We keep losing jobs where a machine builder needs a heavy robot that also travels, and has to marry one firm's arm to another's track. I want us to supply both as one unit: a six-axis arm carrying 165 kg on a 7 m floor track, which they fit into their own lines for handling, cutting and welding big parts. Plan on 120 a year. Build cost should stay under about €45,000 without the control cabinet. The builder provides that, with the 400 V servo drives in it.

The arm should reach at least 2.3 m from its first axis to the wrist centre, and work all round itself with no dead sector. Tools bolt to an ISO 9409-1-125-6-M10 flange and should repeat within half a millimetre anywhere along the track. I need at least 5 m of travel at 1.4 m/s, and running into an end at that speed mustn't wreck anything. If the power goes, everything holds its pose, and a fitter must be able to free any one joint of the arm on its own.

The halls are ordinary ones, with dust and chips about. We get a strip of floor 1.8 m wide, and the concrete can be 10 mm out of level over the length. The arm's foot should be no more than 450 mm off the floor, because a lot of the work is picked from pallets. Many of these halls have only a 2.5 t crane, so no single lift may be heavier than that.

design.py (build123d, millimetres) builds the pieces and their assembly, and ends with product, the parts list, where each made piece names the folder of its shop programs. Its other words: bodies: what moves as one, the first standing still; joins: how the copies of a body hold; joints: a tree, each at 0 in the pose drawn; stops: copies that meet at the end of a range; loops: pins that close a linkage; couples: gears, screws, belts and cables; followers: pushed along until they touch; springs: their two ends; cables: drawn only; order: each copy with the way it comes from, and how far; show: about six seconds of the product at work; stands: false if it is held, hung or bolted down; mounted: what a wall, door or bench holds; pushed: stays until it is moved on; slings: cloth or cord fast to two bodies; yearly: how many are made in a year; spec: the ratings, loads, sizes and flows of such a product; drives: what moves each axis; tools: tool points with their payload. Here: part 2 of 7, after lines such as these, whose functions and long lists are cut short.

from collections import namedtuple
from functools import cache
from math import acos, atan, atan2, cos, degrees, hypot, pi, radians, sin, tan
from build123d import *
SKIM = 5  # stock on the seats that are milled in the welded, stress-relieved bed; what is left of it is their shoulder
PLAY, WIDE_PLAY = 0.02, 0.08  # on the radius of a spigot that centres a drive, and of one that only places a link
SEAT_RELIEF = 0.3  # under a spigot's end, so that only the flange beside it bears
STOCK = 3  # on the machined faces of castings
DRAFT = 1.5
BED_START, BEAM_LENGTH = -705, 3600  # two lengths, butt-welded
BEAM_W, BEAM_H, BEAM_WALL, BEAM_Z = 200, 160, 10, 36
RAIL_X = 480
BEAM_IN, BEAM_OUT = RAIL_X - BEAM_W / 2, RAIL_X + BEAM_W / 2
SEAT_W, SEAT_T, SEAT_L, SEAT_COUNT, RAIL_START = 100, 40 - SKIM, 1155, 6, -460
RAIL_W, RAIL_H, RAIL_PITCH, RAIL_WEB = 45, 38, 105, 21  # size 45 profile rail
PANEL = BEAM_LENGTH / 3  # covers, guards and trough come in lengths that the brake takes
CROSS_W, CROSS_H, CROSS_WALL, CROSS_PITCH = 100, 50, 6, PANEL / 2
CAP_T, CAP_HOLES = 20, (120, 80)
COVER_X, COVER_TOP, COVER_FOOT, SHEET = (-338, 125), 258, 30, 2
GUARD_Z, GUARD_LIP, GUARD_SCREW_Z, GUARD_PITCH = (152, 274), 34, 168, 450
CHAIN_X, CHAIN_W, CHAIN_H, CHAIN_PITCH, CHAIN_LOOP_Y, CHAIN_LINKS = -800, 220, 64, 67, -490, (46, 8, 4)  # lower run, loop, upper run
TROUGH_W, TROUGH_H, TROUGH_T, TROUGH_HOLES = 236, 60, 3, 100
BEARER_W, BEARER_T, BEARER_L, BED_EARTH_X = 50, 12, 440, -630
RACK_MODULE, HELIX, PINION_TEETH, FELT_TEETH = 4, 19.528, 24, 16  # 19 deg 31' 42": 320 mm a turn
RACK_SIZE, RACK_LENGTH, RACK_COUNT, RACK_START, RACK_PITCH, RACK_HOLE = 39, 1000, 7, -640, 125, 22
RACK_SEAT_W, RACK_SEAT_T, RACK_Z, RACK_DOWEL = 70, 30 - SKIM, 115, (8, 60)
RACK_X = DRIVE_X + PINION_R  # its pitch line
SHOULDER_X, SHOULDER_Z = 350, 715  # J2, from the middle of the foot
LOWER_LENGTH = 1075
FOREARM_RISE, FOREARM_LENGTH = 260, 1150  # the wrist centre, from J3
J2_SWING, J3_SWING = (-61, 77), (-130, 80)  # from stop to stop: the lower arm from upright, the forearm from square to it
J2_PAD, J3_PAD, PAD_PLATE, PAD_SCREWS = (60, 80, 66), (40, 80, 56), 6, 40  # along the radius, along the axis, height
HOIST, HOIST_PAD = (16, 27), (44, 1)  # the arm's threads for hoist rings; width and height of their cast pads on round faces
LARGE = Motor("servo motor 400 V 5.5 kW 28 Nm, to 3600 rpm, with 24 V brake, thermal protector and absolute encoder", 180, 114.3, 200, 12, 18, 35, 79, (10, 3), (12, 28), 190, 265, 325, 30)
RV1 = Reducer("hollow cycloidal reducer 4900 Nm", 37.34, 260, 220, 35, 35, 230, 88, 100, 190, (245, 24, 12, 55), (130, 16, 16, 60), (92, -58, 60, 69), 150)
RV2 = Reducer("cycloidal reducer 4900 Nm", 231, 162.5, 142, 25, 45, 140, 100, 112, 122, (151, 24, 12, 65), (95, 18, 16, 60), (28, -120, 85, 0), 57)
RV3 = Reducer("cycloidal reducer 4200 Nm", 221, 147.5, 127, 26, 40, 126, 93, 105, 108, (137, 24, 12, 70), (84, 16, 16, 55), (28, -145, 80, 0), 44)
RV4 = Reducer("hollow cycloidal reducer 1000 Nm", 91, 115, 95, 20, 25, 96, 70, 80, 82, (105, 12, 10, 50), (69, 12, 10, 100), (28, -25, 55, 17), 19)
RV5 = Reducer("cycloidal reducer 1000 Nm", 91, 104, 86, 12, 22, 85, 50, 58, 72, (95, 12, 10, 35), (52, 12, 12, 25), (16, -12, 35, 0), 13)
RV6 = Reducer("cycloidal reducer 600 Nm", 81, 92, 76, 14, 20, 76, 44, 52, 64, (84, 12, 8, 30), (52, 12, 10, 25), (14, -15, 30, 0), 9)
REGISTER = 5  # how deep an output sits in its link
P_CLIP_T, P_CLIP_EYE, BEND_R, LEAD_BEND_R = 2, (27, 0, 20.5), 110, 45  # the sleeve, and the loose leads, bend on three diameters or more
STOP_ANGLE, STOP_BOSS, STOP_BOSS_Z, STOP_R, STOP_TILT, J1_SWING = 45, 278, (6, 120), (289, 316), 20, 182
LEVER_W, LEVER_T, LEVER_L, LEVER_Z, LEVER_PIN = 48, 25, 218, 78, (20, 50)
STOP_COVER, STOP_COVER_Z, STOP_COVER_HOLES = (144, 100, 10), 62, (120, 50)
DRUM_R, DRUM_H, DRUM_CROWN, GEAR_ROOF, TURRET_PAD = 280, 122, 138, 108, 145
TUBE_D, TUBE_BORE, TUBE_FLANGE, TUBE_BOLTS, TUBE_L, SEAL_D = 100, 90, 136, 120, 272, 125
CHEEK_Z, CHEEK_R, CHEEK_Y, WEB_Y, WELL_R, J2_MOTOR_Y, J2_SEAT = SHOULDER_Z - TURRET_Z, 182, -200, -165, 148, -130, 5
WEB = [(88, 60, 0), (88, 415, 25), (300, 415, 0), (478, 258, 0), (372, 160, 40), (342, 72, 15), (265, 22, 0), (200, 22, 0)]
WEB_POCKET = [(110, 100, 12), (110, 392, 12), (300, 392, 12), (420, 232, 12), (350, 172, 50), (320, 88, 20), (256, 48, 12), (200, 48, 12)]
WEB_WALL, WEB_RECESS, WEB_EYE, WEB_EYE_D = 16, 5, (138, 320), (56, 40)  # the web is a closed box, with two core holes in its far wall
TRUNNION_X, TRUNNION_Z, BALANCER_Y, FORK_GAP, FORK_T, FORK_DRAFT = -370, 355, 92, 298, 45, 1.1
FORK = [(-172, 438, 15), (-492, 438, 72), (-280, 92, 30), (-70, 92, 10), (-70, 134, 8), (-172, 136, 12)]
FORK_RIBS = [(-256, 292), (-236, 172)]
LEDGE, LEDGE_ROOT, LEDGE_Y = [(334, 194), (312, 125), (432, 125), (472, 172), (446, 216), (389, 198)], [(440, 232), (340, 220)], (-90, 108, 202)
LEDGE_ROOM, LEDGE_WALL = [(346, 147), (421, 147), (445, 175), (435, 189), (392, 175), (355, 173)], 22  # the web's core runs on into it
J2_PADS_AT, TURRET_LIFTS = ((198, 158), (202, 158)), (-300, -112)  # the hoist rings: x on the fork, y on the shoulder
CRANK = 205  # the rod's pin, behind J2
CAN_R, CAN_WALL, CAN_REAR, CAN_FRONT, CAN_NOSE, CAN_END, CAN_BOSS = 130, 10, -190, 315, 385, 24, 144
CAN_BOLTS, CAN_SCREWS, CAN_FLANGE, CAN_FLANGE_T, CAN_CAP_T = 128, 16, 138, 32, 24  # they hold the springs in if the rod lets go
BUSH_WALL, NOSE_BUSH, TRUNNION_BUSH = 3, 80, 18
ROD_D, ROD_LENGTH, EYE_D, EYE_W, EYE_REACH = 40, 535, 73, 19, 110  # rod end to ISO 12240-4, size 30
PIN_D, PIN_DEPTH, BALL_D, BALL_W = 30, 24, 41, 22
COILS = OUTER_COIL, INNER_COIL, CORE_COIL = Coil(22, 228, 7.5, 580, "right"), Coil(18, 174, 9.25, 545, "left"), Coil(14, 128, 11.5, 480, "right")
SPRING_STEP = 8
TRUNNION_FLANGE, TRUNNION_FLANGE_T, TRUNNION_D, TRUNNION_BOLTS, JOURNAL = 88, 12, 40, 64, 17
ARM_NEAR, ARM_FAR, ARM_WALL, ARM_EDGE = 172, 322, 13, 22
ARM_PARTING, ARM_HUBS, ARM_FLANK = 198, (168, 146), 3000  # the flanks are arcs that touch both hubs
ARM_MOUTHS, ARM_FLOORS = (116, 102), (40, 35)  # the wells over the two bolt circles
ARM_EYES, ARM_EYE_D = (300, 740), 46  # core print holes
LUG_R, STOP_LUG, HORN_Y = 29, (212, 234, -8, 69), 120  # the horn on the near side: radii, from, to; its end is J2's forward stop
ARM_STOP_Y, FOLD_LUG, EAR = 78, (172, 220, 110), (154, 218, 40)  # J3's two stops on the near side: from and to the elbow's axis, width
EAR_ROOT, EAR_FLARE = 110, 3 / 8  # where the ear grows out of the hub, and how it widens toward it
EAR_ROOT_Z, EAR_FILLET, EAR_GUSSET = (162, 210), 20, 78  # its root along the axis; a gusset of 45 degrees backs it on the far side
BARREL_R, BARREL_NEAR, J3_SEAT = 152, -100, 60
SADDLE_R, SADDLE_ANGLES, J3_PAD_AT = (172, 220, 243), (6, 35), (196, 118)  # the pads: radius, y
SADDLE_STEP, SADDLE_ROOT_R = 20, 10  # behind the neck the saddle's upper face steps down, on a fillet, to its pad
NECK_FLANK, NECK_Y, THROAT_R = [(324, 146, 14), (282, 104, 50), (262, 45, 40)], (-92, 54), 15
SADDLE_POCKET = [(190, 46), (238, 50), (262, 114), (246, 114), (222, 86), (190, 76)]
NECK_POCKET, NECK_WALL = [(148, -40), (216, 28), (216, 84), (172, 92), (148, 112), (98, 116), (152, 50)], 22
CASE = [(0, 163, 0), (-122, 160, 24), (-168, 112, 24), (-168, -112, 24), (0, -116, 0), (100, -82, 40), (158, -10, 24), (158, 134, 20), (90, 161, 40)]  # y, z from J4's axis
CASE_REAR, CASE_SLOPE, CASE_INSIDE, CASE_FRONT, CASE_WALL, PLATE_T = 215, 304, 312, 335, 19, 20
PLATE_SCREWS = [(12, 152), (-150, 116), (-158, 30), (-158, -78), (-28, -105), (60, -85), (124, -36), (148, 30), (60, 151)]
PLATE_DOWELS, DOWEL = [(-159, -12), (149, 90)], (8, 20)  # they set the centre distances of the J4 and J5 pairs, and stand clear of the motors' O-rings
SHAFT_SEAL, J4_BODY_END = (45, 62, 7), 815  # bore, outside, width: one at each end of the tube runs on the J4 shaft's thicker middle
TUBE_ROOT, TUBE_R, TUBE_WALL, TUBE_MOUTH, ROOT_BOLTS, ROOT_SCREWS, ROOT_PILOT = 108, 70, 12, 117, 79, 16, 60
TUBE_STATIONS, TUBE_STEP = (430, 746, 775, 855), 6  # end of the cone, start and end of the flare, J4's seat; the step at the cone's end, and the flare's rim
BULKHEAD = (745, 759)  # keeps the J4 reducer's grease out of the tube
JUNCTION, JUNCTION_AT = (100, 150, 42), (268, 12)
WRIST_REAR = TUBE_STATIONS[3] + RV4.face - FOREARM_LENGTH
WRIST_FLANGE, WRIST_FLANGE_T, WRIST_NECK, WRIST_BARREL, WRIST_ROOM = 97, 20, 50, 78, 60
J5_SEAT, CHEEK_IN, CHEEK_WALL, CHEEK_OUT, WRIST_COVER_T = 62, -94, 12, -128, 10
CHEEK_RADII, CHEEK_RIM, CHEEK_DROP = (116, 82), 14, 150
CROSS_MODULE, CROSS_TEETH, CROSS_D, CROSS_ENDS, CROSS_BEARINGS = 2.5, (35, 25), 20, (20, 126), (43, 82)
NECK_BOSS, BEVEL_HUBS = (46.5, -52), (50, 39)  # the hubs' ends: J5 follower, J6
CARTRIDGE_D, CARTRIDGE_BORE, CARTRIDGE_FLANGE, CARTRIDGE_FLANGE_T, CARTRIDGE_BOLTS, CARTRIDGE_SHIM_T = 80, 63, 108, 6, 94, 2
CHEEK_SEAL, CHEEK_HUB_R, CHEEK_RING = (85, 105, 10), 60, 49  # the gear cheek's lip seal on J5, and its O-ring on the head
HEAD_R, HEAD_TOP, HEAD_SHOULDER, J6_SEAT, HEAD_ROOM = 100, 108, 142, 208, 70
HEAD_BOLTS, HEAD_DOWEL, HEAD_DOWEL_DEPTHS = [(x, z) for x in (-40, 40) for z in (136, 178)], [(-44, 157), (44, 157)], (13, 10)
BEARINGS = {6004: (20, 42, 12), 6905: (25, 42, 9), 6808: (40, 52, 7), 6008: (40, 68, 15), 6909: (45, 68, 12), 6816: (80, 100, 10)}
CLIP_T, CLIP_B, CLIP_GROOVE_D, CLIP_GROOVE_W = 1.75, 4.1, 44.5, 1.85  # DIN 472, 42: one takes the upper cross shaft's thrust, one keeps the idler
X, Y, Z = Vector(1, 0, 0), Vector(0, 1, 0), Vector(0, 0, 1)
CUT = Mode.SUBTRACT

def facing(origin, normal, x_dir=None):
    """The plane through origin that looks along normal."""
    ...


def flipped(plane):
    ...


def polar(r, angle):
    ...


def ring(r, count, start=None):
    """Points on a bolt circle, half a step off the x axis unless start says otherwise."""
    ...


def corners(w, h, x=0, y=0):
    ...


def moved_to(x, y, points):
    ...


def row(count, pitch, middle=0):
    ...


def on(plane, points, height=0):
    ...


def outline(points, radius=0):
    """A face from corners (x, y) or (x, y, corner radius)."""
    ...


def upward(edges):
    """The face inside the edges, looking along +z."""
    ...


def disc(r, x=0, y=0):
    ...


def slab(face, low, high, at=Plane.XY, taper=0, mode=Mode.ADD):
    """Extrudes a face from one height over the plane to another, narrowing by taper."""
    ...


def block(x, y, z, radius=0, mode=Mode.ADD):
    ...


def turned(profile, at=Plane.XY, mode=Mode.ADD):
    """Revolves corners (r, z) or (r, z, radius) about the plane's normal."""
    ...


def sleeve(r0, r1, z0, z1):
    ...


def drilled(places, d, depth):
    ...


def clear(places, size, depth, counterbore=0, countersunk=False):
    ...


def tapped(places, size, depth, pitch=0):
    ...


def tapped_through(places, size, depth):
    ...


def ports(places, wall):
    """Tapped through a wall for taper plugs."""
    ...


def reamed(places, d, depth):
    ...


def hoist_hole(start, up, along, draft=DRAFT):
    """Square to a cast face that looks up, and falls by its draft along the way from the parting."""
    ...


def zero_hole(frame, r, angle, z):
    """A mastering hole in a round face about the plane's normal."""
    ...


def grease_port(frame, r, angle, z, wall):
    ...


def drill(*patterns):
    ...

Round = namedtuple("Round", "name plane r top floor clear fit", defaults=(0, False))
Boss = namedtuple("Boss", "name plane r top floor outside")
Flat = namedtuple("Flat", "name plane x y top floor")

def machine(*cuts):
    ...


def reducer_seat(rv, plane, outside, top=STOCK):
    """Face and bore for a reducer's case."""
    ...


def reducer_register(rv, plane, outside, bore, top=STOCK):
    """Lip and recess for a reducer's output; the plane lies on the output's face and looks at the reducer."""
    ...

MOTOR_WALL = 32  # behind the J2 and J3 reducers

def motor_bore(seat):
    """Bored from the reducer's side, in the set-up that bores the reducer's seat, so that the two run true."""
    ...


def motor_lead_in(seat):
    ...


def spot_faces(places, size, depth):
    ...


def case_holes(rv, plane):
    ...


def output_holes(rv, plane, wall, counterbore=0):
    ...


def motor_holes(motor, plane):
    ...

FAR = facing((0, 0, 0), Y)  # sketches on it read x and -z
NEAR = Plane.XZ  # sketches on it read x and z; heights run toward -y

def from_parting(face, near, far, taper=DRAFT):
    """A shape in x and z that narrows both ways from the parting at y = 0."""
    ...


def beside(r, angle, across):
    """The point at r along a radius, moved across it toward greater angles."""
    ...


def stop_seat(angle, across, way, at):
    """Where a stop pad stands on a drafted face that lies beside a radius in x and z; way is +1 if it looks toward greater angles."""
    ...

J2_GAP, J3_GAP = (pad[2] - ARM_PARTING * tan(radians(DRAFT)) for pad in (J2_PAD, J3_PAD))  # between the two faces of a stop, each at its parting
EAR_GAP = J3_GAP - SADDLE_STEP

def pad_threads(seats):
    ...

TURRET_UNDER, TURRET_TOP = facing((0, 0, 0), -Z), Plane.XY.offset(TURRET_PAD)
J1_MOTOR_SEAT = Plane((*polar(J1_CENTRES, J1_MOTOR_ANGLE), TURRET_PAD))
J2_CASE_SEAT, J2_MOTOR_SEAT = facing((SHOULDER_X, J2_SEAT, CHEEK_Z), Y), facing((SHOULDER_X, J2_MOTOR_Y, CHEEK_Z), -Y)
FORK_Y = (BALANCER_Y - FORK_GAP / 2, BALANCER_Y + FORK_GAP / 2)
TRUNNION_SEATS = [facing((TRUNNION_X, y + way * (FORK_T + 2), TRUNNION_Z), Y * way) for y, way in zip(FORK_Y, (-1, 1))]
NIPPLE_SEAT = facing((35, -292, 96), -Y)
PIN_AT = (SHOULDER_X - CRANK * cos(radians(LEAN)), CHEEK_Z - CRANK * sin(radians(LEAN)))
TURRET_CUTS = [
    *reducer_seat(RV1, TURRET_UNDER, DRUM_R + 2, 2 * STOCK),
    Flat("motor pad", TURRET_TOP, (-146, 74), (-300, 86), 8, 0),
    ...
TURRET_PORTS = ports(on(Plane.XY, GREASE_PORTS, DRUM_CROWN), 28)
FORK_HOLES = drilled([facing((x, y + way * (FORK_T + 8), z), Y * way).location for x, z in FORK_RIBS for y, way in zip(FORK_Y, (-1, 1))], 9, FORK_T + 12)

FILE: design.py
PIN_ACCESS = drilled(on(NEAR, [PIN_AT], -WEB_Y - WEB_RECESS), 25, WEB_WALL + 2)  # for the rod pin's screw
WEB_EYES = list(zip((PIN_AT, WEB_EYE), WEB_EYE_D))
DRUM_SLOPE = 6 / 300
LEDGE_CLIP = (356, 55)
TURRET_CLIPS = [facing((*LEDGE_CLIP, LEDGE[1][1] + LEDGE_CLIP[1] * tan(radians(DRAFT))), (0, tan(radians(DRAFT)), -1), (0, -1, -tan(radians(DRAFT)))).location,
                facing((40, 185, DRUM_CROWN - 185 * DRUM_SLOPE), (0, DRUM_SLOPE, 1)).location]  # under the ledge and on the drum
CHEEK = facing((SHOULDER_X, 0, CHEEK_Z), Y)
J2_ZERO, J2_PORT = 30, grease_port(CHEEK, CHEEK_R - 2, 15, -75, 28)  # grease goes in behind the reducer, and comes out in the arm's hub
# The post's two faces: the rod pin's lug meets the first, the horn the second. Angle, offset, the way that each looks.
POST_FACES = [(180 - J2_SWING[0], LUG_R + 2 + J2_GAP, -1), (450 - J2_SWING[1] - STOP_LUG[3], -J2_GAP, 1)]
J2_PADS = [Pos(CHEEK.origin) * stop_seat(*face, at) for face, at in zip(POST_FACES, J2_PADS_AT)]
STOP_SEAT = facing((*polar(STOP_R[1], STOP_ANGLE), LEVER_Z), (*polar(1, STOP_ANGLE), 0), (*polar(1, STOP_ANGLE + 90), 0))  # y runs up, from the lever's pin
STOP_DEPTH, STOP_COVER_SPOTS = STOP_R[1] - STOP_R[0], corners(*STOP_COVER_HOLES)
STOP_PIN_SEAT = reamed(on(STOP_SEAT, [(0, 0)], -STOP_DEPTH), LEVER_PIN[0], 16)
STOP_HOLES = tapped(on(STOP_SEAT, STOP_COVER_SPOTS), 10, 18)
TURRET_HOISTS = [*(hoist_hole((TURRET_LIFTS[0], 0, FORK[0][1]), Z, Y * (y + way * FORK_T / 2), FORK_DRAFT) for y, way in zip(FORK_Y, (-1, 1))),
                 hoist_hole((SHOULDER_X, 0, CHEEK_Z + CHEEK_R + HOIST_PAD[1]), Z, Y * TURRET_LIFTS[1])]
TURRET_HOLES = [
    case_holes(RV1, TURRET_UNDER), case_holes(RV2, J2_CASE_SEAT), motor_holes(LARGE, J1_MOTOR_SEAT), motor_holes(LARGE, J2_MOTOR_SEAT),
    tapped(on(TURRET_TOP, ring(TUBE_BOLTS / 2, 4)), 6, 12),
    tapped([p for seat in TRUNNION_SEATS for p in on(seat, ring(TRUNNION_BOLTS / 2, 4))], 8, 16),
    tapped_through([NIPPLE_SEAT.location], 10, 32), PIN_ACCESS, tapped(TURRET_CLIPS, 6, 10),
    J2_PORT, pad_threads(J2_PADS), *TURRET_HOISTS, zero_hole(Plane.XY, DRUM_R, 90, 15), zero_hole(CHEEK, CHEEK_R - 0.5, J2_ZERO, -15),
]


@cache
def turret_drum():
    with BuildPart() as p:
        turned([(0, -20), (DRUM_R, -20), (DRUM_R, DRUM_H, 16), (DRUM_R - 60, DRUM_H + 22), (0, DRUM_H + 22)])
        slab(outline([(0, -2 * STOCK), (300, -0.3), (300, DRUM_CROWN - 6), (0, DRUM_CROWN), (-300, DRUM_CROWN - 6), (-300, -0.3)]), -300, 300,
             Plane.YZ, mode=Mode.INTERSECT)
    return p.part


@cache
def turret_cheek():
    with BuildPart() as p:
        turned([(0, CHEEK_Y), (CHEEK_R - 6, CHEEK_Y, 12), (CHEEK_R, 2), (RV2.flange + 3, 2), (RV2.flange + 2, J2_SEAT + STOCK), (0, J2_SEAT + STOCK)], CHEEK)
    return p.part


def stop_pocket():
    """A fan, whose flanks the lever lies against when it is tipped."""
    top, way = Vector(*polar(LEVER_W / 2, STOP_TILT)), Vector(*polar(LEVER_Z + 12, STOP_TILT - 90))
    end, other = top + way, lambda p: Vector(-p.X, p.Y)
    return upward([Edge.make_three_point_arc(top, (0, LEVER_W / 2 + 2), other(top)), *Wire.make_polygon([other(top), other(end), end, top], close=False).edges()])


def post_outline():
    rear, front = ([beside(r + way * (J2_PAD[0] / 2 + 3), angle, across) for way in (-1, 1)] for (angle, across, _), (r, _) in zip(POST_FACES, J2_PADS_AT))
    return outline([*rear, *front[::-1]]).moved(Pos(SHOULDER_X, CHEEK_Z))


@cache
def ledge_root():
    with BuildPart() as p:
        from_parting(outline([*LEDGE[1:4], *LEDGE_ROOT], 4), LEDGE_Y[0], 0)
    return p.part


def stop_boss():
    with BuildPart() as p:
        slab(outline([(30, STOP_BOSS_Z[0]), (STOP_BOSS, STOP_BOSS_Z[0]), (STOP_BOSS, STOP_BOSS_Z[1]), (30, STOP_BOSS_Z[1])], 10), -30, 2 - STOP_BOSS, NEAR, DRAFT)
        slab(outline(corners(400, 400)), 0, 100, STOP_SEAT, mode=CUT)
    return p.part


@cache
def turret_casting():
    with BuildPart() as p:
        slab(outline(WEB), -1, -WEB_Y, NEAR, DRAFT)
        fillet(p.faces().sort_by(Axis.Y)[0].edges(), 10)
        slab(outline(WEB_POCKET), -WEB_Y, -WEB_Y - WEB_RECESS, NEAR, 30, CUT)
        add([turret_drum(), turret_cheek(), ledge_root(), stop_boss()])
        from_parting(outline(LEDGE, 4), 0, LEDGE_Y[1])
        from_parting(post_outline(), 0, LEDGE_Y[2])
        from_parting(outline(corners(HOIST_PAD[0] + 6, 16, SHOULDER_X, CHEEK_Z + CHEEK_R + HOIST_PAD[1] - 8)), TURRET_LIFTS[1] - HOIST_PAD[0] / 2, 0)
        turned([(0, CHEEK_Y), (WELL_R + 2, CHEEK_Y), (WELL_R - 2, J2_MOTOR_Y + 3, 8), (123, J2_MOTOR_Y + 3), (119, J2_MOTOR_Y - STOCK),
                (0, J2_MOTOR_Y - STOCK)], CHEEK, CUT)
        from_parting(outline([(-142, 70), (70, 70), (70, TURRET_PAD + 8), (-142, TURRET_PAD + 8)], 14), NIPPLE_SEAT.origin.Y, 76, 1.1)
        add(turret_fork())
        for seat in TRUNNION_SEATS:
            turned([(0, -4), (50, -4), (48, STOCK), (0, STOCK)], seat)
        for x, z in FORK_RIBS:
            slab(outline(corners(76, 22, x, z), 8), FORK_T - FORK_Y[0] - 1, FORK_T - FORK_Y[0] + 8, NEAR, 10)
    return p.part


def turret_fork():
    with BuildPart() as p:
        from_parting(outline(FORK), FORK_Y[0] - FORK_T, FORK_Y[1] + FORK_T, FORK_DRAFT)
        fillet([e for k in (0, -1) for e in p.faces().sort_by(Axis.Y)[k].edges()], 5)
    return p.part


@cache
def turret_rooms():
    """The J1 gear chamber; the web's hollow; the J2 chamber; the gap between the balancer's brackets; the stop lever's pocket."""
    with BuildPart() as gears:
        turned([(0, -9), (RV1.spigot - STOCK, -9), (RV1.spigot - STOCK, 40), (DRUM_R - 18, 48, 8), (DRUM_R - 18, GEAR_ROOF, 10), (210, GEAR_ROOF + 10),
                (90, GEAR_ROOF + 14), (TUBE_D / 2 - 4, GEAR_ROOF + 14), (TUBE_D / 2 - 4, TURRET_PAD + 9), (0, TURRET_PAD + 9)])
        turned(sleeve(0, 53, -TURRET_PAD + 60, 9), J1_MOTOR_SEAT)
    with BuildPart() as web:
        slab(outline(WEB_POCKET), WEB_WALL - 1, -WEB_Y - WEB_RECESS - WEB_WALL, NEAR)
        fillet([e for k in (0, -1) for e in web.faces().sort_by(Axis.Y)[k].edges()], 6)
        block((SHOULDER_X + 10, 500), (WEB_Y, 0), (0, CHEEK_Z), mode=CUT)
        slab(outline(LEDGE_ROOM, 8), LEDGE_WALL - LEDGE_Y[1], -LEDGE_Y[0] - LEDGE_WALL, NEAR)
        slab(outline([(310, LEDGE_ROOM[0][1]), *LEDGE_ROOM[1:-1], (310, LEDGE_ROOM[-1][1])], 8), WEB_WALL + 5, -LEDGE_Y[0] - LEDGE_WALL, NEAR)
        add([turret_drum(), turret_cheek()], mode=CUT)
        for at, size in WEB_EYES:
            slab(disc(size / 2, *at), -3, WEB_WALL + 2, NEAR)
    with BuildPart() as shoulder:
        turned([(0, J2_MOTOR_Y - STOCK), (52, J2_MOTOR_Y - STOCK), (52, J2_MOTOR_Y + MOTOR_WALL), (RV2.spigot + 12, J2_MOTOR_Y + MOTOR_WALL, 12),
                (RV2.spigot + 12, -52, 12), (RV2.spigot - STOCK, -36),
                (RV2.spigot - STOCK, J2_SEAT + STOCK), (0, J2_SEAT + STOCK)], CHEEK)
    with BuildPart() as gap:
        slab(outline([(FORK_Y[0], 140, 15), (FORK_Y[1], 140, 15), (FORK_Y[1], 520, 0), (FORK_Y[0], 520, 0)]), -540, -150, Plane.YZ)
    with BuildPart() as pocket:
        slab(stop_pocket(), -STOP_DEPTH, 0, STOP_SEAT)
    return gears.part, web.part, shoulder.part, gap.part, pocket.part


def make_turret():
    with BuildPart() as p:
        add(turret_casting())
        for room in turret_rooms():
            add(room, mode=CUT)
        machine(*TURRET_CUTS)
        drill(FORK_HOLES, TURRET_PORTS, STOP_PIN_SEAT, STOP_HOLES, *TURRET_HOLES)
    return p.part


# ---- Balancer can: x along the rod, from the trunnions
ALONG_X = facing((0, 0, 0), X)
CAN_BACK, CAN_TIP = facing((CAN_REAR, 0, 0), -X), facing((CAN_NOSE, 0, 0), X)
CAN_SIDES = [facing((0, way * CAN_BOSS, 0), Y * way) for way in (-1, 1)]
SPRING_SEAT, CAN_REGISTER = CAN_FRONT - CAN_END, CAN_R - CAN_WALL - 2
SPRING_STEPS = [(c.outer / 2 - c.wire - 1, SPRING_STEP * (k + up)) for k, c in enumerate(COILS) for up in (0, 1)]  # radius, height over the outer seat
CAN_CUTS = [
    Round("rear face", CAN_BACK, CAN_FLANGE + 2, 5, 0, CAN_REGISTER - STOCK - 2), Round("cap bore", CAN_BACK, CAN_REGISTER, 0, -CAN_FLANGE_T - 8, CAN_REGISTER - STOCK, True),
    Round("nose", CAN_TIP, 44, 5, 0, 16), Round("bush bore", CAN_TIP, ROD_D / 2 + BUSH_WALL, 0, SPRING_SEAT - SPRING_STEPS[-1][1] - 2 - CAN_NOSE, 19, True),
    *(c for side in CAN_SIDES for c in (Round("trunnion face", side, 44, 5, 0), Round("trunnion bore", side, PIN_D / 2 + BUSH_WALL, 0, -TRUNNION_BUSH, 0, True))),
]
CAN_HOLES = [tapped(on(CAN_BACK, ring(CAN_BOLTS, CAN_SCREWS)), 10, 30)]


@cache
def can_casting():
    with BuildPart() as p:
        turned([(0, CAN_REAR - 5), (CAN_REGISTER - STOCK, CAN_REAR - 5), (CAN_FLANGE, CAN_REAR - STOCK), (CAN_FLANGE, CAN_REAR + CAN_FLANGE_T + 4, 4),
                (CAN_R, CAN_REAR + CAN_FLANGE_T + 14, 8), (CAN_R, CAN_FRONT - 6, 16),
                (44, CAN_FRONT + 8, 12), (40, CAN_NOSE + STOCK), (19, CAN_NOSE + 5), (0, CAN_NOSE + 5)], ALONG_X)
        for side in CAN_SIDES:
            turned([(0, -36), (46, -36), (41, 2), (0, 5)], side)
    return p.part


@cache
def can_room():
    with BuildPart() as p:
        turned([(0, CAN_REAR - 5), (CAN_REGISTER - STOCK, CAN_REAR - 5), (CAN_REGISTER - STOCK, CAN_REAR + CAN_FLANGE_T), (CAN_R - CAN_WALL, CAN_REAR + CAN_FLANGE_T + 10),
                (CAN_R - CAN_WALL, SPRING_SEAT, 6), *((r, SPRING_SEAT - h) for r, h in SPRING_STEPS), (19, SPRING_SEAT - SPRING_STEPS[-1][1]),
                (19, CAN_NOSE + 5), (0, CAN_NOSE + 5)], ALONG_X)
    return p.part


def make_balancer_can():
    with BuildPart() as p:
        add(can_casting())
        add(can_room(), mode=CUT)
        machine(*CAN_CUTS)
        drill(*CAN_HOLES)
    return p.part


# ---- Lower arm
ARM_SEATS = [Plane((0, 0, J2_SEAT + RV2.face)), Plane((LOWER_LENGTH, 0, J3_SEAT + RV3.face))]
ARM_TOPS = [Plane((x, 0, ARM_FAR + 3)) for x in (0, LOWER_LENGTH)]
PIN_SEAT = facing((0, -CRANK, BALANCER_Y + BALL_W / 2), -Z)
J3_ZERO = 135  # on the barrel, from the forearm
ARM_ENDS = list(zip((RV2, RV3), ARM_SEATS, ARM_TOPS, ARM_MOUTHS, ARM_FLOORS))
ARM_CUTS = [
    *(c for rv, seat, *_ in ARM_ENDS for c in reducer_register(rv, flipped(seat), rv.carrier + 20, rv.out_bolts[0] - 30, 5)),
    Round("pin face", PIN_SEAT, LUG_R + 2, STOCK, 0), Round("pin bore", PIN_SEAT, PIN_D / 2, 0, -PIN_DEPTH, 0, True),
    *(Round("cover face", top, mouth + 21, STOCK, 0, mouth - 2) for _, _, top, mouth, _ in ARM_ENDS),
]
ARM_SPOTS = [c for rv, seat, _, _, floor in ARM_ENDS for c in spot_faces(on(seat, ring(*rv.out_bolts[:2]), floor + STOCK), 16, STOCK)]
ARM_MOUNTS = tapped_through(on(Plane.XY, [(x, 0) for x in ARM_EYES], ARM_FAR), 10, ARM_WALL)  # for dress packs
ARM_PORTS = ports([p for _, seat, _, _, floor in ARM_ENDS for p in on(seat, ring(36, 2), floor + STOCK)], ARM_FLOORS[0])  # where the old grease comes out
J2_OUTPUT, J3_OUTPUT = (output_holes(rv, seat, floor) for rv, seat, _, _, floor in ARM_ENDS)
ARM_HOIST_Z = 250
ARM_HOLES = [
    hoist_hole((LOWER_LENGTH + ARM_HUBS[1] + HOIST_PAD[1], 0, ARM_PARTING), X, Z * (ARM_HOIST_Z - ARM_PARTING)),
    J2_OUTPUT, J3_OUTPUT,
    tapped([p for _, _, top, mouth, _ in ARM_ENDS for p in on(top, ring(mouth + 9, 6))], 6, 10),
    tapped(on(PIN_SEAT, [(0, 0)], -PIN_DEPTH), 16, 32),
    zero_hole(ARM_SEATS[0], ARM_HUBS[0] - 16.4, 90 + J2_ZERO, 18), zero_hole(ARM_SEATS[1], ARM_HUBS[1] - 0.3, 90 - J3_ZERO, 45),
]
FOLD_ANGLE, EAR_ANGLE = (90 - a + q for a, q in zip(SADDLE_ANGLES, J3_SWING[::-1]))  # the radii that the saddle's faces reach
EAR_HOLE = drilled(on(Plane.XY, moved_to(LOWER_LENGTH, 0, [beside(EAR[1] - 20, EAR_ANGLE, -EAR_GAP - EAR[2] / 2)]), EAR_ROOT_Z[1]), 12, EAR_ROOT_Z[1] + 1 - ARM_STOP_Y)


def arm_outline(inset=0):
    (r0, r1), reach = (r - inset for r in ARM_HUBS), ARM_FLANK + inset
    x = (LOWER_LENGTH**2 + (reach + r0) ** 2 - (reach + r1) ** 2) / (2 * LOWER_LENGTH)
    centre, far = Vector(x, ((reach + r0) ** 2 - x * x) ** 0.5), X * LOWER_LENGTH
    side = [centre.normalized() * r0, centre - Y * reach, far + (centre - far).normalized() * r1]
    other = [Vector(p.X, -p.Y) for p in side[::-1]]
    arcs = (side, (side[2], far + X * r1, other[0]), other, (other[2], X * -r0, side[0]))
    return upward([Edge.make_three_point_arc(*a) for a in arcs])


def arm_ear():
    """J3's upper stop, along +x from the elbow's axis: a post on a root, with a fillet in its throat and a gusset behind."""
    (r0, r1, width), (under, back), edge = EAR, EAR_ROOT_Z, -EAR_GAP
    plan = lambda r: outline([(r, edge, 0), (r1, edge, 8), (r1, edge - width, 18), (r, edge - width - EAR_FLARE * (r1 - r), 0)])
    throat, foot, crest = r0 + 3, under - EAR_FILLET - 2, back + EAR_GUSSET
    with BuildPart() as p:
        for end in (foot, crest):
            slab(plan(EAR_ROOT), ARM_PARTING, end, taper=DRAFT)
        slab(outline([(EAR_ROOT, under), (throat, under, EAR_FILLET), (throat, foot), (r1 + 1, foot), (r1 + 1, back), (EAR_ROOT + EAR_GUSSET, back), (EAR_ROOT, crest)]),
             0, r1, NEAR, mode=Mode.INTERSECT)
        slab(plan(r0), ARM_PARTING, ARM_STOP_Y, taper=DRAFT)
    return p.part


@cache
def arm_casting():
    reach, end_reach, first, last = STOP_LUG
    with BuildPart() as p:
        for end in (ARM_NEAR, ARM_FAR):
            slab(arm_outline(), ARM_PARTING, end, taper=DRAFT)
        fillet([e for k in (0, -1) for e in p.faces().sort_by(Axis.Z)[k].edges()], ARM_EDGE)
        for (rv, seat, top, mouth, _), hub in zip(ARM_ENDS, ARM_HUBS):
            up, lip = ARM_PARTING - seat.origin.Z, -REGISTER - STOCK
            turned([(0, 8), (rv.out_bolts[0] - 34, 8), (rv.out_bolts[0] - 26, -STOCK), (rv.carrier - STOCK - 1, -STOCK), (rv.carrier - STOCK, lip),
                    (rv.carrier + 16, lip), (rv.carrier + 17, -1, 2),
                    (hub - 17, 3, 5), (hub - 14, up), (0, up)], seat)
            turned([(0, -12), (mouth + 20, -12), (mouth + 18, STOCK), (0, STOCK)], top)
        slab(outline([(LUG_R + 2, -120, 0), (-LUG_R - 2, -120, 0), (-LUG_R - 2, -CRANK - LUG_R - 2, 12), (LUG_R + 2, -CRANK - LUG_R - 2, LUG_R)]),
             ARM_PARTING, PIN_SEAT.origin.Z + 4, taper=DRAFT)
        turned([(0, -6), (LUG_R - 1, -6), (LUG_R - 2, STOCK), (0, STOCK)], PIN_SEAT)
        slab(outline(corners(16, HOIST_PAD[0], LOWER_LENGTH + ARM_HUBS[1] + HOIST_PAD[1] - 8, 0)), ARM_PARTING, ARM_HOIST_Z + HOIST_PAD[0] / 2, taper=DRAFT)
        horn = [(*polar(130, first), 0), (*polar(reach, first), 12), (*polar(reach + 42, (first + last) / 2 - 4), reach - 30), (*polar(end_reach, last), 10),
                (*polar(140, last), 0)]
        slab(outline(horn), ARM_PARTING, HORN_Y, taper=DRAFT)
        (r0, r1, width), elbow = FOLD_LUG, Pos(LOWER_LENGTH, 0)
        slab(outline(corners(r1 - r0, width, (r0 + r1) / 2, J3_GAP + width / 2), 8).moved(elbow * Rot(0, 0, FOLD_ANGLE)), ARM_PARTING, ARM_STOP_Y, taper=DRAFT)
        add(arm_ear().moved(elbow * Rot(0, 0, EAR_ANGLE)))
    return p.part


@cache
def arm_room():
    with BuildPart() as p:
        slab(arm_outline(ARM_WALL + 2), ARM_NEAR + ARM_WALL, ARM_FAR - ARM_WALL)
        fillet([e for k in (0, -1) for e in p.faces().sort_by(Axis.Z)[k].edges()], 10)
        turned([(0, ARM_FLOORS[0] + STOCK), (ARM_HUBS[0] - 34, ARM_FLOORS[0] + STOCK, 12), (ARM_HUBS[0] - 30, 90), (0, 90)], ARM_SEATS[0])
        turned([(0, 0), (ARM_MOUTHS[1] + 12, 0), (ARM_MOUTHS[1] + 2, ARM_FLOORS[1] + STOCK), (0, ARM_FLOORS[1] + STOCK)], ARM_SEATS[1], CUT)
        turned([(0, -42), (20, -42, 6), (26, 0), (0, 0)], facing((LOWER_LENGTH + ARM_HUBS[1], 0, ARM_HOIST_Z), X), CUT)
        for _, _, top, mouth, _ in ARM_ENDS:
            turned(sleeve(0, mouth, -30, STOCK), top)
        for x in ARM_EYES:
            slab(disc(ARM_EYE_D / 2, x), ARM_NEAR, ARM_NEAR + 2 * ARM_WALL)
    return p.part


def make_lower_arm():
    with BuildPart() as p:
        add(arm_casting())
        add(arm_room(), mode=CUT)
        machine(*ARM_CUTS, *ARM_SPOTS)
        drill(ARM_MOUNTS, ARM_PORTS, EAR_HOLE, *ARM_HOLES)
    return p.part


# ---- Elbow housing
J4_AXIS = facing((0, 0, FOREARM_RISE), X)  # sketches on it read y and z
J3_CASE_SEAT, J3_MOTOR_SEAT = facing((0, J3_SEAT, 0), Y), facing((0, BARREL_NEAR, 0), -Y)
CASE_FACE, CASE_FLOOR = J4_AXIS.offset(CASE_FRONT), flipped(J4_AXIS.offset(CASE_INSIDE))
JUNCTION_SEAT = facing((JUNCTION_AT[0], CASE[2][0], FOREARM_RISE + JUNCTION_AT[1]), -Y)
JUNCTION_HOLES = corners(56, JUNCTION[1] + 14)
CLIP_FLANK = [Vector(JUNCTION_AT[0] + P_CLIP_EYE[0], y, FOREARM_RISE + z) for y, z, _ in CASE[-2:]]
ELBOW_CLIP = facing((CLIP_FLANK[0] + CLIP_FLANK[1]) / 2, (CLIP_FLANK[1] - CLIP_FLANK[0]).cross(X), -X).location  # on the case's sloping shoulder
ELBOW_CUTS = [
    *reducer_seat(RV3, J3_CASE_SEAT, BARREL_R + 2),
    Round("motor face", J3_MOTOR_SEAT, 124, STOCK, 0, 48), motor_bore(J3_MOTOR_SEAT), motor_lead_in(J3_MOTOR_SEAT),
    Round("front face", CASE_FACE, TUBE_ROOT + 2, 6, 0, 26), Round("forearm register", CASE_FACE, ROOT_PILOT, 0, -REGISTER, 26, True),
    Round("bearing seat", CASE_FACE, BEARINGS[6008][1] / 2, -REGISTER, -REGISTER - BEARINGS[6008][2], 26, True),
    Round("bolt face", CASE_FLOOR, ROOT_BOLTS + 10, STOCK + 5, 0, 26),
]
J3_PADS = [stop_seat(*face, J3_PAD_AT) for face in zip(SADDLE_ANGLES, (0, -SADDLE_STEP), (-1, 1))]
J3_PORT = grease_port(FAR, BARREL_R - 1, 110, -35, 20)  # grease goes in behind the reducer
FOREARM_FIXING = clear(on(CASE_FLOOR, ring(ROOT_BOLTS, ROOT_SCREWS)), 10, CASE_FRONT - CASE_INSIDE)
ELBOW_PORTS = ports(on(CASE_FACE, [(-125, -60), (112, 85), (-118, 95)], -6), CASE_FRONT - CASE_SLOPE - 6)  # to fill and drain the gear case
ELBOW_DOWELS = reamed([facing((CASE_REAR, y, FOREARM_RISE + z), -X).location for y, z in PLATE_DOWELS], DOWEL[0], DOWEL[1] / 2 + 2)
ELBOW_HOLES = [
    case_holes(RV3, J3_CASE_SEAT), motor_holes(LARGE, J3_MOTOR_SEAT),
    FOREARM_FIXING,
    tapped([facing((CASE_REAR, y, FOREARM_RISE + z), -X).location for y, z in PLATE_SCREWS], 8, 20),
    tapped(on(JUNCTION_SEAT, JUNCTION_HOLES), 5, 10), tapped([ELBOW_CLIP], 6, 10),
    J3_PORT, pad_threads(J3_PADS), zero_hole(FAR, BARREL_R - 1, -J3_ZERO, 45),
]


@cache
def elbow_barrel():
    with BuildPart() as p:
        turned([(0, BARREL_NEAR - STOCK), (119, BARREL_NEAR - STOCK), (123, BARREL_NEAR + 3), (BARREL_R - 3, BARREL_NEAR + 3, 14), (BARREL_R, 0),
                (BARREL_R - 2, J3_SEAT + STOCK), (0, J3_SEAT + STOCK)], FAR)
    return p.part


@cache
def elbow_case():
    """The wrist motors' gear case."""
    wide = 175
    with BuildPart() as p:
        slab(outline(CASE), CASE_REAR - 6, CASE_FRONT, J4_AXIS)
        slab(outline([(CASE_REAR - 6, 0), (CASE_REAR - 2, -wide), (CASE_FRONT - 14, -wide), (CASE_FRONT - 4, 0), (CASE_FRONT - 14, wide),
                      (CASE_REAR - 2, wide)]), 0, 500, mode=Mode.INTERSECT)
        turned([(0, -20), (TUBE_ROOT, -20), (TUBE_ROOT, 2), (28, 6), (0, 6)], CASE_FACE)
    return p.part


@cache
def elbow_casting():
    (inner, upper, lower), (below, above) = SADDLE_R, SADDLE_ANGLES
    crest, nose, keel, front = polar(upper, above), (*polar(lower, below), 0), (104, -110, 0), NECK_FLANK[0][0]
    throat = lambda top: [(CASE_REAR, crest[1], THROAT_R), (CASE_REAR, top, 0), (front, top, 0), *NECK_FLANK, nose]
    heel, step = polar(inner, below), beside(inner - SADDLE_STEP * tan(radians(above - below) / 2), above, -SADDLE_STEP)
    step_end = (CASE_REAR, step[1] + (CASE_REAR - step[0]) * tan(radians(above)), THROAT_R)
    with BuildPart() as p:
        from_parting(outline([(*step, SADDLE_ROOT_R), step_end, *throat(FOREARM_RISE)[1:], (*heel, 0)]), 0, CASE[6][0])
        block((0, front + 20), (0, NECK_Y[1]), (0, FOREARM_RISE + 20))
        root = p.faces().filter_by(Axis.Y).sort_by(Axis.Y)[1].inner_wires()[0]
        fillet([e for e in root.edges() if e.center().X < upper], SADDLE_ROOT_R)
        slab(outline([(keel[0], crest[1], 0), *throat(FOREARM_RISE), keel]), 0, -CASE[6][0], NEAR, DRAFT, Mode.INTERSECT)
        from_parting(outline([(20, 140, 0), (150, 138, 20), (*crest, 12), *throat(190), keel]), *NECK_Y)
        from_parting(outline([(*polar(inner, above), 0), (*crest, 0), *throat(FOREARM_RISE), (*heel, 0)]), CASE[2][0], 0)
        add([elbow_barrel(), elbow_case()])
    return p.part

@cache
def elbow_rooms():
    """The gear case's chamber; the J3 chamber; the pocket in saddle and neck."""
    with BuildPart() as gears:
        squared = [*CASE[:5], (CASE[6][0], CASE[3][1], 40), *CASE[7:]]
        slab(offset(outline(squared), -CASE_WALL + 4, mode=Mode.PRIVATE).face(), CASE_REAR + 26, CASE_SLOPE, J4_AXIS)
        slab(outline([(y * (1 - CASE_WALL / hypot(y, z) * 1.15), z * (1 - CASE_WALL / hypot(y, z) * 1.15), 12) for y, z, _ in CASE]), CASE_REAR - 6,
             CASE_REAR + 27, J4_AXIS)
        turned([(0, CASE_SLOPE - 2), (ROOT_BOLTS + 13, CASE_SLOPE - 2), (ROOT_BOLTS + 11, CASE_INSIDE - STOCK), (29, CASE_INSIDE - STOCK), (29, CASE_FRONT + 6),
                (0, CASE_FRONT + 6)], J4_AXIS)
    with BuildPart() as joint:
        turned([(0, BARREL_NEAR - STOCK), (52, BARREL_NEAR - STOCK), (52, BARREL_NEAR + MOTOR_WALL), (RV3.spigot + 6, BARREL_NEAR + MOTOR_WALL, 12),
                (RV3.spigot + 6, 8, 10), (RV3.spigot - STOCK, 20), (RV3.spigot - STOCK, J3_SEAT + STOCK), (0, J3_SEAT + STOCK)], FAR)
    with BuildPart() as pocket:
        slab(outline(SADDLE_POCKET, 8), -CASE[6][0], -CASE[2][0] - NECK_WALL, NEAR)
        slab(outline(NECK_POCKET, 8), NECK_WALL - NECK_Y[1], -NECK_Y[0] - NECK_WALL, NEAR)
    return gears.part, joint.part, pocket.part


def make_elbow_housing():
    with BuildPart() as p:
        add(elbow_casting())
        for room in elbow_rooms():
            add(room, mode=CUT)
        slab(offset(outline(CASE), 8, mode=Mode.PRIVATE).face(), CASE_REAR - 7, CASE_REAR, J4_AXIS, mode=CUT)
        machine(*ELBOW_CUTS)
        drill(ELBOW_PORTS, ELBOW_DOWELS, *ELBOW_HOLES)
    return p.part


# ---- Forearm tube: z along J4, from J3
TUBE_BACK, J4_CASE_SEAT = facing((0, 0, CASE_FRONT), -Z), Plane.XY.offset(TUBE_STATIONS[3])
SEAL_FLOORS = (CASE_FRONT - REGISTER + SHAFT_SEAL[2] + 2, BULKHEAD[1] - SHAFT_SEAL[2])  # at the root and in the bulkhead
ROOT_SPIGOT = REGISTER - SEAT_RELIEF
FOREARM_CUTS = [
    Round("spigot end", TUBE_BACK, TUBE_ROOT + 2, REGISTER + 5, ROOT_SPIGOT, 24), Boss("spigot", TUBE_BACK, ROOT_PILOT - WIDE_PLAY, ROOT_SPIGOT, 0, TUBE_ROOT + 2),
    *reducer_seat(RV4, J4_CASE_SEAT, TUBE_MOUTH + 2, 5),
    Round("seal bore", TUBE_BACK, SHAFT_SEAL[1] / 2, ROOT_SPIGOT, CASE_FRONT - SEAL_FLOORS[0], 25, True),
    Round("seal bore", Plane.XY.offset(BULKHEAD[1]), SHAFT_SEAL[1] / 2, 0, -SHAFT_SEAL[2], 25, True),
]
FOREARM_PORTS = ports([facing((0, way * TUBE_MOUTH, 800), Y * way).location for way in (-1, 1)], 17)  # grease in and out
FOREARM_HOLES = [tapped(on(TUBE_BACK, ring(ROOT_BOLTS, ROOT_SCREWS)), 10, 25), case_holes(RV4, J4_CASE_SEAT)]
FOREARM_ZERO = zero_hole(J4_CASE_SEAT, TUBE_MOUTH, 0, -15)


@cache
def forearm_casting():
    cone, flare, mouth, seat = TUBE_STATIONS
    rear = CASE_FRONT - REGISTER
    with BuildPart() as p:
        turned([(0, rear - 5), (26, rear - 5), (TUBE_ROOT, rear + 1), (TUBE_ROOT, CASE_FRONT + 16, 5), (TUBE_R + 6 + TUBE_STEP, cone - 12, 3), (TUBE_R + 6, cone - 10, 3),
                (TUBE_R, cone + 90, 600), (TUBE_R, flare, 20), (TUBE_MOUTH + TUBE_STEP, mouth - 8, 4), (TUBE_MOUTH + TUBE_STEP, mouth + 8, 3), (TUBE_MOUTH, mouth + 10, 2),
                (TUBE_MOUTH, seat + STOCK), (RV4.spigot - STOCK, seat + 5), (0, seat + 5)])
    return p.part


@cache
def forearm_room():
    cone, _, mouth, seat = TUBE_STATIONS
    rear, inside = CASE_FRONT - REGISTER - 5, TUBE_R - TUBE_WALL
    with BuildPart() as p:
        turned([(0, rear), (26, rear), (26, CASE_FRONT + 14), (inside + 8, CASE_FRONT + 16, 10), (inside + 6, cone, 100), (inside, cone + 90, 100),
                (inside, BULKHEAD[0], 8),
                (26, BULKHEAD[0]), (26, BULKHEAD[1]), (inside + 14, BULKHEAD[1], 10), (RV4.spigot + 6, mouth + 12, 14), (RV4.spigot + 6, seat - 48, 10),
                (RV4.spigot - STOCK, seat - 36), (RV4.spigot - STOCK, seat + 5), (0, seat + 5)])
    return p.part


def make_forearm_tube():
    with BuildPart() as p:
        add(forearm_casting())
        add(forearm_room(), mode=CUT)
        machine(*FOREARM_CUTS)
        drill(FOREARM_PORTS, FOREARM_ZERO, *FOREARM_HOLES)
    return p.part


# ---- Wrist body
WRIST_BACK, J5_CASE_SEAT, WRIST_SIDE = facing((WRIST_REAR, 0, 0), -X), facing((0, J5_SEAT, 0), Y), facing((0, CHEEK_IN, 0), -Y)
CARTRIDGE_SEAT = WRIST_BACK.offset(-1 - CARTRIDGE_FLANGE_T - CARTRIDGE_SHIM_T)
CARTRIDGE_SCREWS, BARREL_END = ring(CARTRIDGE_BOLTS / 2, 4), CHEEK_IN + CHEEK_SEAL[2] + 2
WRIST_CUTS = [
    *reducer_register(RV4, WRIST_BACK, WRIST_FLANGE + 2, CARTRIDGE_D / 2 - 6, 5),
    Round("cartridge seat", WRIST_BACK, CARTRIDGE_FLANGE / 2 + 0.5, 0, WRIST_REAR - CARTRIDGE_SEAT.origin.X, CARTRIDGE_D / 2 - 6),
    *reducer_seat(RV5, J5_CASE_SEAT, RV5.flange + 2, 5),
    Round("boss end", WRIST_SIDE, 50, 16, 11, 14), Boss("bearing seat", WRIST_SIDE, BEARINGS[6816][0] / 2, 11, 0, 52),
    Boss("seal track", WRIST_SIDE, CHEEK_SEAL[0] / 2, 0, CHEEK_IN - BARREL_END, WRIST_BARREL),
    Round("shaft bore", WRIST_SIDE, BEARINGS[6004][1] / 2, 11, CHEEK_IN + CROSS_BEARINGS[0], 17, True),
]
NECK_BORE = Round("neck bore", CARTRIDGE_SEAT, CARTRIDGE_D / 2, 0, CARTRIDGE_SEAT.origin.X - NECK_BOSS[1] - 1, CARTRIDGE_D / 2 - STOCK, True)
CLIP_GROOVE = Round("circlip groove", WRIST_SIDE, CLIP_GROOVE_D / 2, CLIP_T, CLIP_T - CLIP_GROOVE_W)
WRIST_PORTS = ports([facing((0, -20, way * WRIST_BARREL), Z * way).location for way in (-1, 1)], 14)  # grease in and out
WRIST_HOLES = [case_holes(RV5, J5_CASE_SEAT), tapped(on(WRIST_BACK, ring(*RV4.out_bolts[:2])), 10, 21), tapped(on(CARTRIDGE_SEAT, CARTRIDGE_SCREWS), 5, 14)]
WRIST_ZEROS = [zero_hole(WRIST_BACK, WRIST_FLANGE, 0, -8), zero_hole(J5_CASE_SEAT, RV5.flange, -90, -10)]


@cache
def wrist_casting():
    lip = WRIST_REAR - REGISTER
    with BuildPart() as p:
        turned([(0, lip - 6), (WRIST_FLANGE, lip - 6), (WRIST_FLANGE, WRIST_REAR + WRIST_FLANGE_T - 4, 4),
                (RV4.out_bolts[0] + 10, WRIST_REAR + WRIST_FLANGE_T + 10, 6),
                (WRIST_NECK + 3, WRIST_REAR + WRIST_FLANGE_T + 13, 8), (WRIST_NECK, -WRIST_BARREL - 30, 0), (WRIST_NECK, -30), (0, -30)], ALONG_X)
        turned([(0, CHEEK_IN - 16), (17, CHEEK_IN - 16), (45, CHEEK_IN - 14), (46, BARREL_END - STOCK), (WRIST_BARREL, BARREL_END + 1, 8), (WRIST_BARREL, 18, 10),
                (RV5.flange, 36, 5), (RV5.flange, J5_SEAT + STOCK),
                (RV5.spigot - STOCK, J5_SEAT + 5), (0, J5_SEAT + 5)], FAR)
        slab(outline([(lip - 4.5, 0), (lip - 2, 110), (lip - 20, 110), (lip - 20, -110), (lip - 2, -110)]), -110, 110, NEAR, mode=CUT)
    return p.part


@cache
def wrist_room():
    with BuildPart() as p:
        turned([(0, CHEEK_IN - 16), (17, CHEEK_IN - 16), (17, 3 - CROSS_BEARINGS[0]), (34, 3 - CROSS_BEARINGS[0], 2), (38, -62, 6), (WRIST_ROOM + 4, -62, 10),
                (WRIST_ROOM + 4, 36, 10), (RV5.spigot - STOCK, J5_SEAT - RV5.rear - 4, 2),
                (RV5.spigot - STOCK, J5_SEAT + 5), (0, J5_SEAT + 5)], FAR)
        turned([(0, -RV5.spigot), (NECK_BOSS[0] + 2, -RV5.spigot), (NECK_BOSS[0], NECK_BOSS[1], 2), (0, NECK_BOSS[1])], ALONG_X, CUT)
        turned(sleeve(0, NECK_BORE.clear, WRIST_REAR - REGISTER - 6, -40), ALONG_X)
    return p.part


def make_wrist_body():
    with BuildPart() as p:
        add(wrist_casting())
        add(wrist_room(), mode=CUT)
        machine(*WRIST_CUTS, NECK_BORE, CLIP_GROOVE)
        drill(WRIST_PORTS, *WRIST_ZEROS, *WRIST_HOLES)
    return p.part


# ---- Wrist head
HEAD_FAR = J5_SEAT + RV5.face - REGISTER
J6_CASE_SEAT = facing((0, 0, -J6_SEAT), -Z)
HEAD_SIDES = [facing((0, CHEEK_IN, -CHEEK_DROP), -Y), facing((0, HEAD_FAR, -CHEEK_DROP), Y)]
HEAD_CUTS = [
    *reducer_seat(RV6, J6_CASE_SEAT, HEAD_FAR + 28),
    Flat("gear cheek face", HEAD_SIDES[0], (-66, 66), (-68, 50), 7, 0), Flat("drive cheek face", HEAD_SIDES[1], (-66, 66), (-50, 68), 7, 0),
    Round("shaft bore", HEAD_SIDES[0], BEARINGS[6004][1] / 2, 0, CHEEK_IN + CROSS_BEARINGS[0], 0, True),
    Round("shaft way", HEAD_SIDES[0], 17, CHEEK_IN + CROSS_BEARINGS[0], CHEEK_IN + CROSS_BEARINGS[0] - 5),
]


def on_head(side, points):
    return [Plane((x, side.origin.Y, -z), X, side.z_dir).location for x, z in points]


HEAD_PORTS = ports([facing((way * (HEAD_R - 1), 0, -170), X * way).location for way in (-1, 1)], 28)  # grease in and out
HEAD_ZERO = zero_hole(Plane.XY, HEAD_R - 1.3, 0, 10 - J6_SEAT)
HEAD_HOLES = [
    case_holes(RV6, J6_CASE_SEAT), tapped(on_head(HEAD_SIDES[0], HEAD_BOLTS), 8, 15), tapped(on_head(HEAD_SIDES[1], HEAD_BOLTS), 16, 25),
    *(reamed(on_head(side, HEAD_DOWEL), DOWEL[0], depth + 2) for side, depth in zip(HEAD_SIDES, HEAD_DOWEL_DEPTHS)),
]


@cache
def head_casting():
    low = -J6_SEAT - STOCK
    with BuildPart() as p:
        slab(outline([(-58, CHEEK_IN - 5.5), (58, CHEEK_IN - 5.5), (58, HEAD_FAR + 5.5), (-58, HEAD_FAR + 5.5)], 4), low, -HEAD_TOP, taper=DRAFT)
        turned([(0, low), (HEAD_R - 1, low), (HEAD_R - 2.5, -HEAD_SHOULDER, 14), (50, -HEAD_TOP - 1), (0, -HEAD_TOP - 1)])
    return p.part


@cache
def head_room():
    with BuildPart() as p:
        turned([(0, -J6_SEAT - STOCK), (RV6.spigot - STOCK, -J6_SEAT - STOCK), (RV6.spigot - STOCK, RV6.rear + 4 - J6_SEAT),
                (HEAD_ROOM, -HEAD_SHOULDER - 4, 14), (36, -HEAD_TOP - 11, 8), (0, -HEAD_TOP - 11)])
        block((-26, 26), (0, HEAD_FAR - 22), (RV6.rear + 12 - J6_SEAT, -HEAD_TOP - 14), 12)
        block((-60, 60), (CHEEK_IN, 3 - CROSS_BEARINGS[0]), (RV6.rear + 6 - J6_SEAT, -HEAD_TOP), mode=CUT)
    return p.part


def make_wrist_head():
    with BuildPart() as p:
        add(head_casting())
        add(head_room(), mode=CUT)
        machine(*HEAD_CUTS)
        drill(HEAD_PORTS, HEAD_ZERO, *HEAD_HOLES)
    return p.part


# ================================================================ Bed
CROSS_Y = [BED_START + CROSS_PITCH * (k + 0.5) for k in range(12)]
GUARD_HOLES = row(3, GUARD_PITCH)
BEAM_HOLES = [tapped_through([facing((BEAM_W / 2, middle + y, GUARD_SCREW_Z - BEAM_Z - BEAM_H / 2), X).location for middle in row(3, PANEL)
                              for y in GUARD_HOLES], 6, BEAM_WALL)]


def rail_holes(length):
    return [(0, y) for y in row(round(length / RAIL_PITCH), RAIL_PITCH)]


def box_section(w, h, wall, length, at):
    """Cold-formed hollow section, along the plane's normal."""
    slab(outline(corners(w, h), 1.5 * wall), -length / 2, length / 2, at)
    slab(outline(corners(w - 2 * wall, h - 2 * wall), 0.5 * wall), -length / 2, length / 2, at, mode=CUT)


def make_beam():
    with BuildPart() as p:
        box_section(BEAM_W, BEAM_H, BEAM_WALL, BEAM_LENGTH, Plane.XZ)
        drill(*BEAM_HOLES)
    return p.part


CAP_THREADS = [tapped_through(on(Plane.XY, corners(*CAP_HOLES), CAP_T), 12, CAP_T)]


def make_beam_cap():
    with BuildPart() as p:
        slab(outline(corners(BEAM_W - 2 * BEAM_WALL - 0.2, BEAM_H - 2 * BEAM_WALL - 0.2), 6), 0, CAP_T)
        drill(*CAP_THREADS)
    return p.part


RAIL_SEAT_FACE = (-RAIL_W / 2, SEAT_W / 2)  # the rail is pushed against the shoulder on its inner side
RAIL_SEAT_HOLES = [tapped(on(Plane.XY, rail_holes(SEAT_L), SEAT_T), 12, 18)]


def seat(width, length, thickness, face):
    """A flat bar, milled down to its thickness beside a shoulder."""
    slab(outline(corners(width, length)), 0, thickness + SKIM)
    block(face, (-length / 2, length / 2), (thickness, thickness + SKIM), mode=CUT)


def make_rail_seat():
    with BuildPart() as p:
        seat(SEAT_W, SEAT_L, SEAT_T, RAIL_SEAT_FACE)
        drill(*RAIL_SEAT_HOLES)
    return p.part


RACK_BOLT_X = RACK_HOLE - RACK_MODULE  # behind the pitch line
RACK_SEAT_X = BEAM_IN - RACK_SEAT_W / 2
RACK_SEAT_FACE = (-RACK_SEAT_W / 2, RACK_X - RACK_MODULE + RACK_SIZE - RACK_SEAT_X)  # the shoulder backs the rack
RACK_SCREWS_Y, RACK_DOWELS_Y = row(RACK_LENGTH // RACK_PITCH, RACK_PITCH), row(2, RACK_LENGTH - 2 * RACK_PITCH)
RACK_SEAT_TOP = Plane((RACK_X + RACK_BOLT_X - RACK_SEAT_X, 0, RACK_SEAT_T))
RACK_SEAT_HOLES = [tapped_through(on(RACK_SEAT_TOP, [(0, y) for y in RACK_SCREWS_Y]), 10, RACK_SEAT_T),
                   reamed(on(RACK_SEAT_TOP, [(0, y) for y in RACK_DOWELS_Y]), RACK_DOWEL[0], RACK_SEAT_T + 1)]


def make_rack_seat():
    with BuildPart() as p:
        seat(RACK_SEAT_W, RACK_LENGTH, RACK_SEAT_T, RACK_SEAT_FACE)
        drill(*RACK_SEAT_HOLES)
    return p.part


COVER_HOLES_X = (COVER_X[0] - COVER_FOOT / 2 - 1, COVER_X[1] + COVER_FOOT / 2 + 1)
CROSS_HOLES = [tapped_through(on(Plane.XY, [(x, 0) for x in COVER_HOLES_X], CROSS_H / 2), 6, CROSS_WALL)]


def make_cross_member():
    with BuildPart() as p:
        box_section(CROSS_W, CROSS_H, CROSS_WALL, 2 * BEAM_IN, Plane.YZ)
        drill(*CROSS_HOLES)
    return p.part


BEARER_X = -RAIL_X - BEARER_L / 2
BEARER_HOLES = [tapped_through(on(Plane.XY, [(x, 0) for x in row(2, TROUGH_HOLES, CHAIN_X - BEARER_X)], BEARER_T), 6, BEARER_T),
                tapped_through(on(Plane.XY, [(BED_EARTH_X - BEARER_X, 0)], BEARER_T), 8, BEARER_T)]


def make_trough_bearer():
    with BuildPart() as p:
        slab(outline(corners(BEARER_L, BEARER_W)), 0, BEARER_T)
        drill(*BEARER_HOLES)
    return p.part
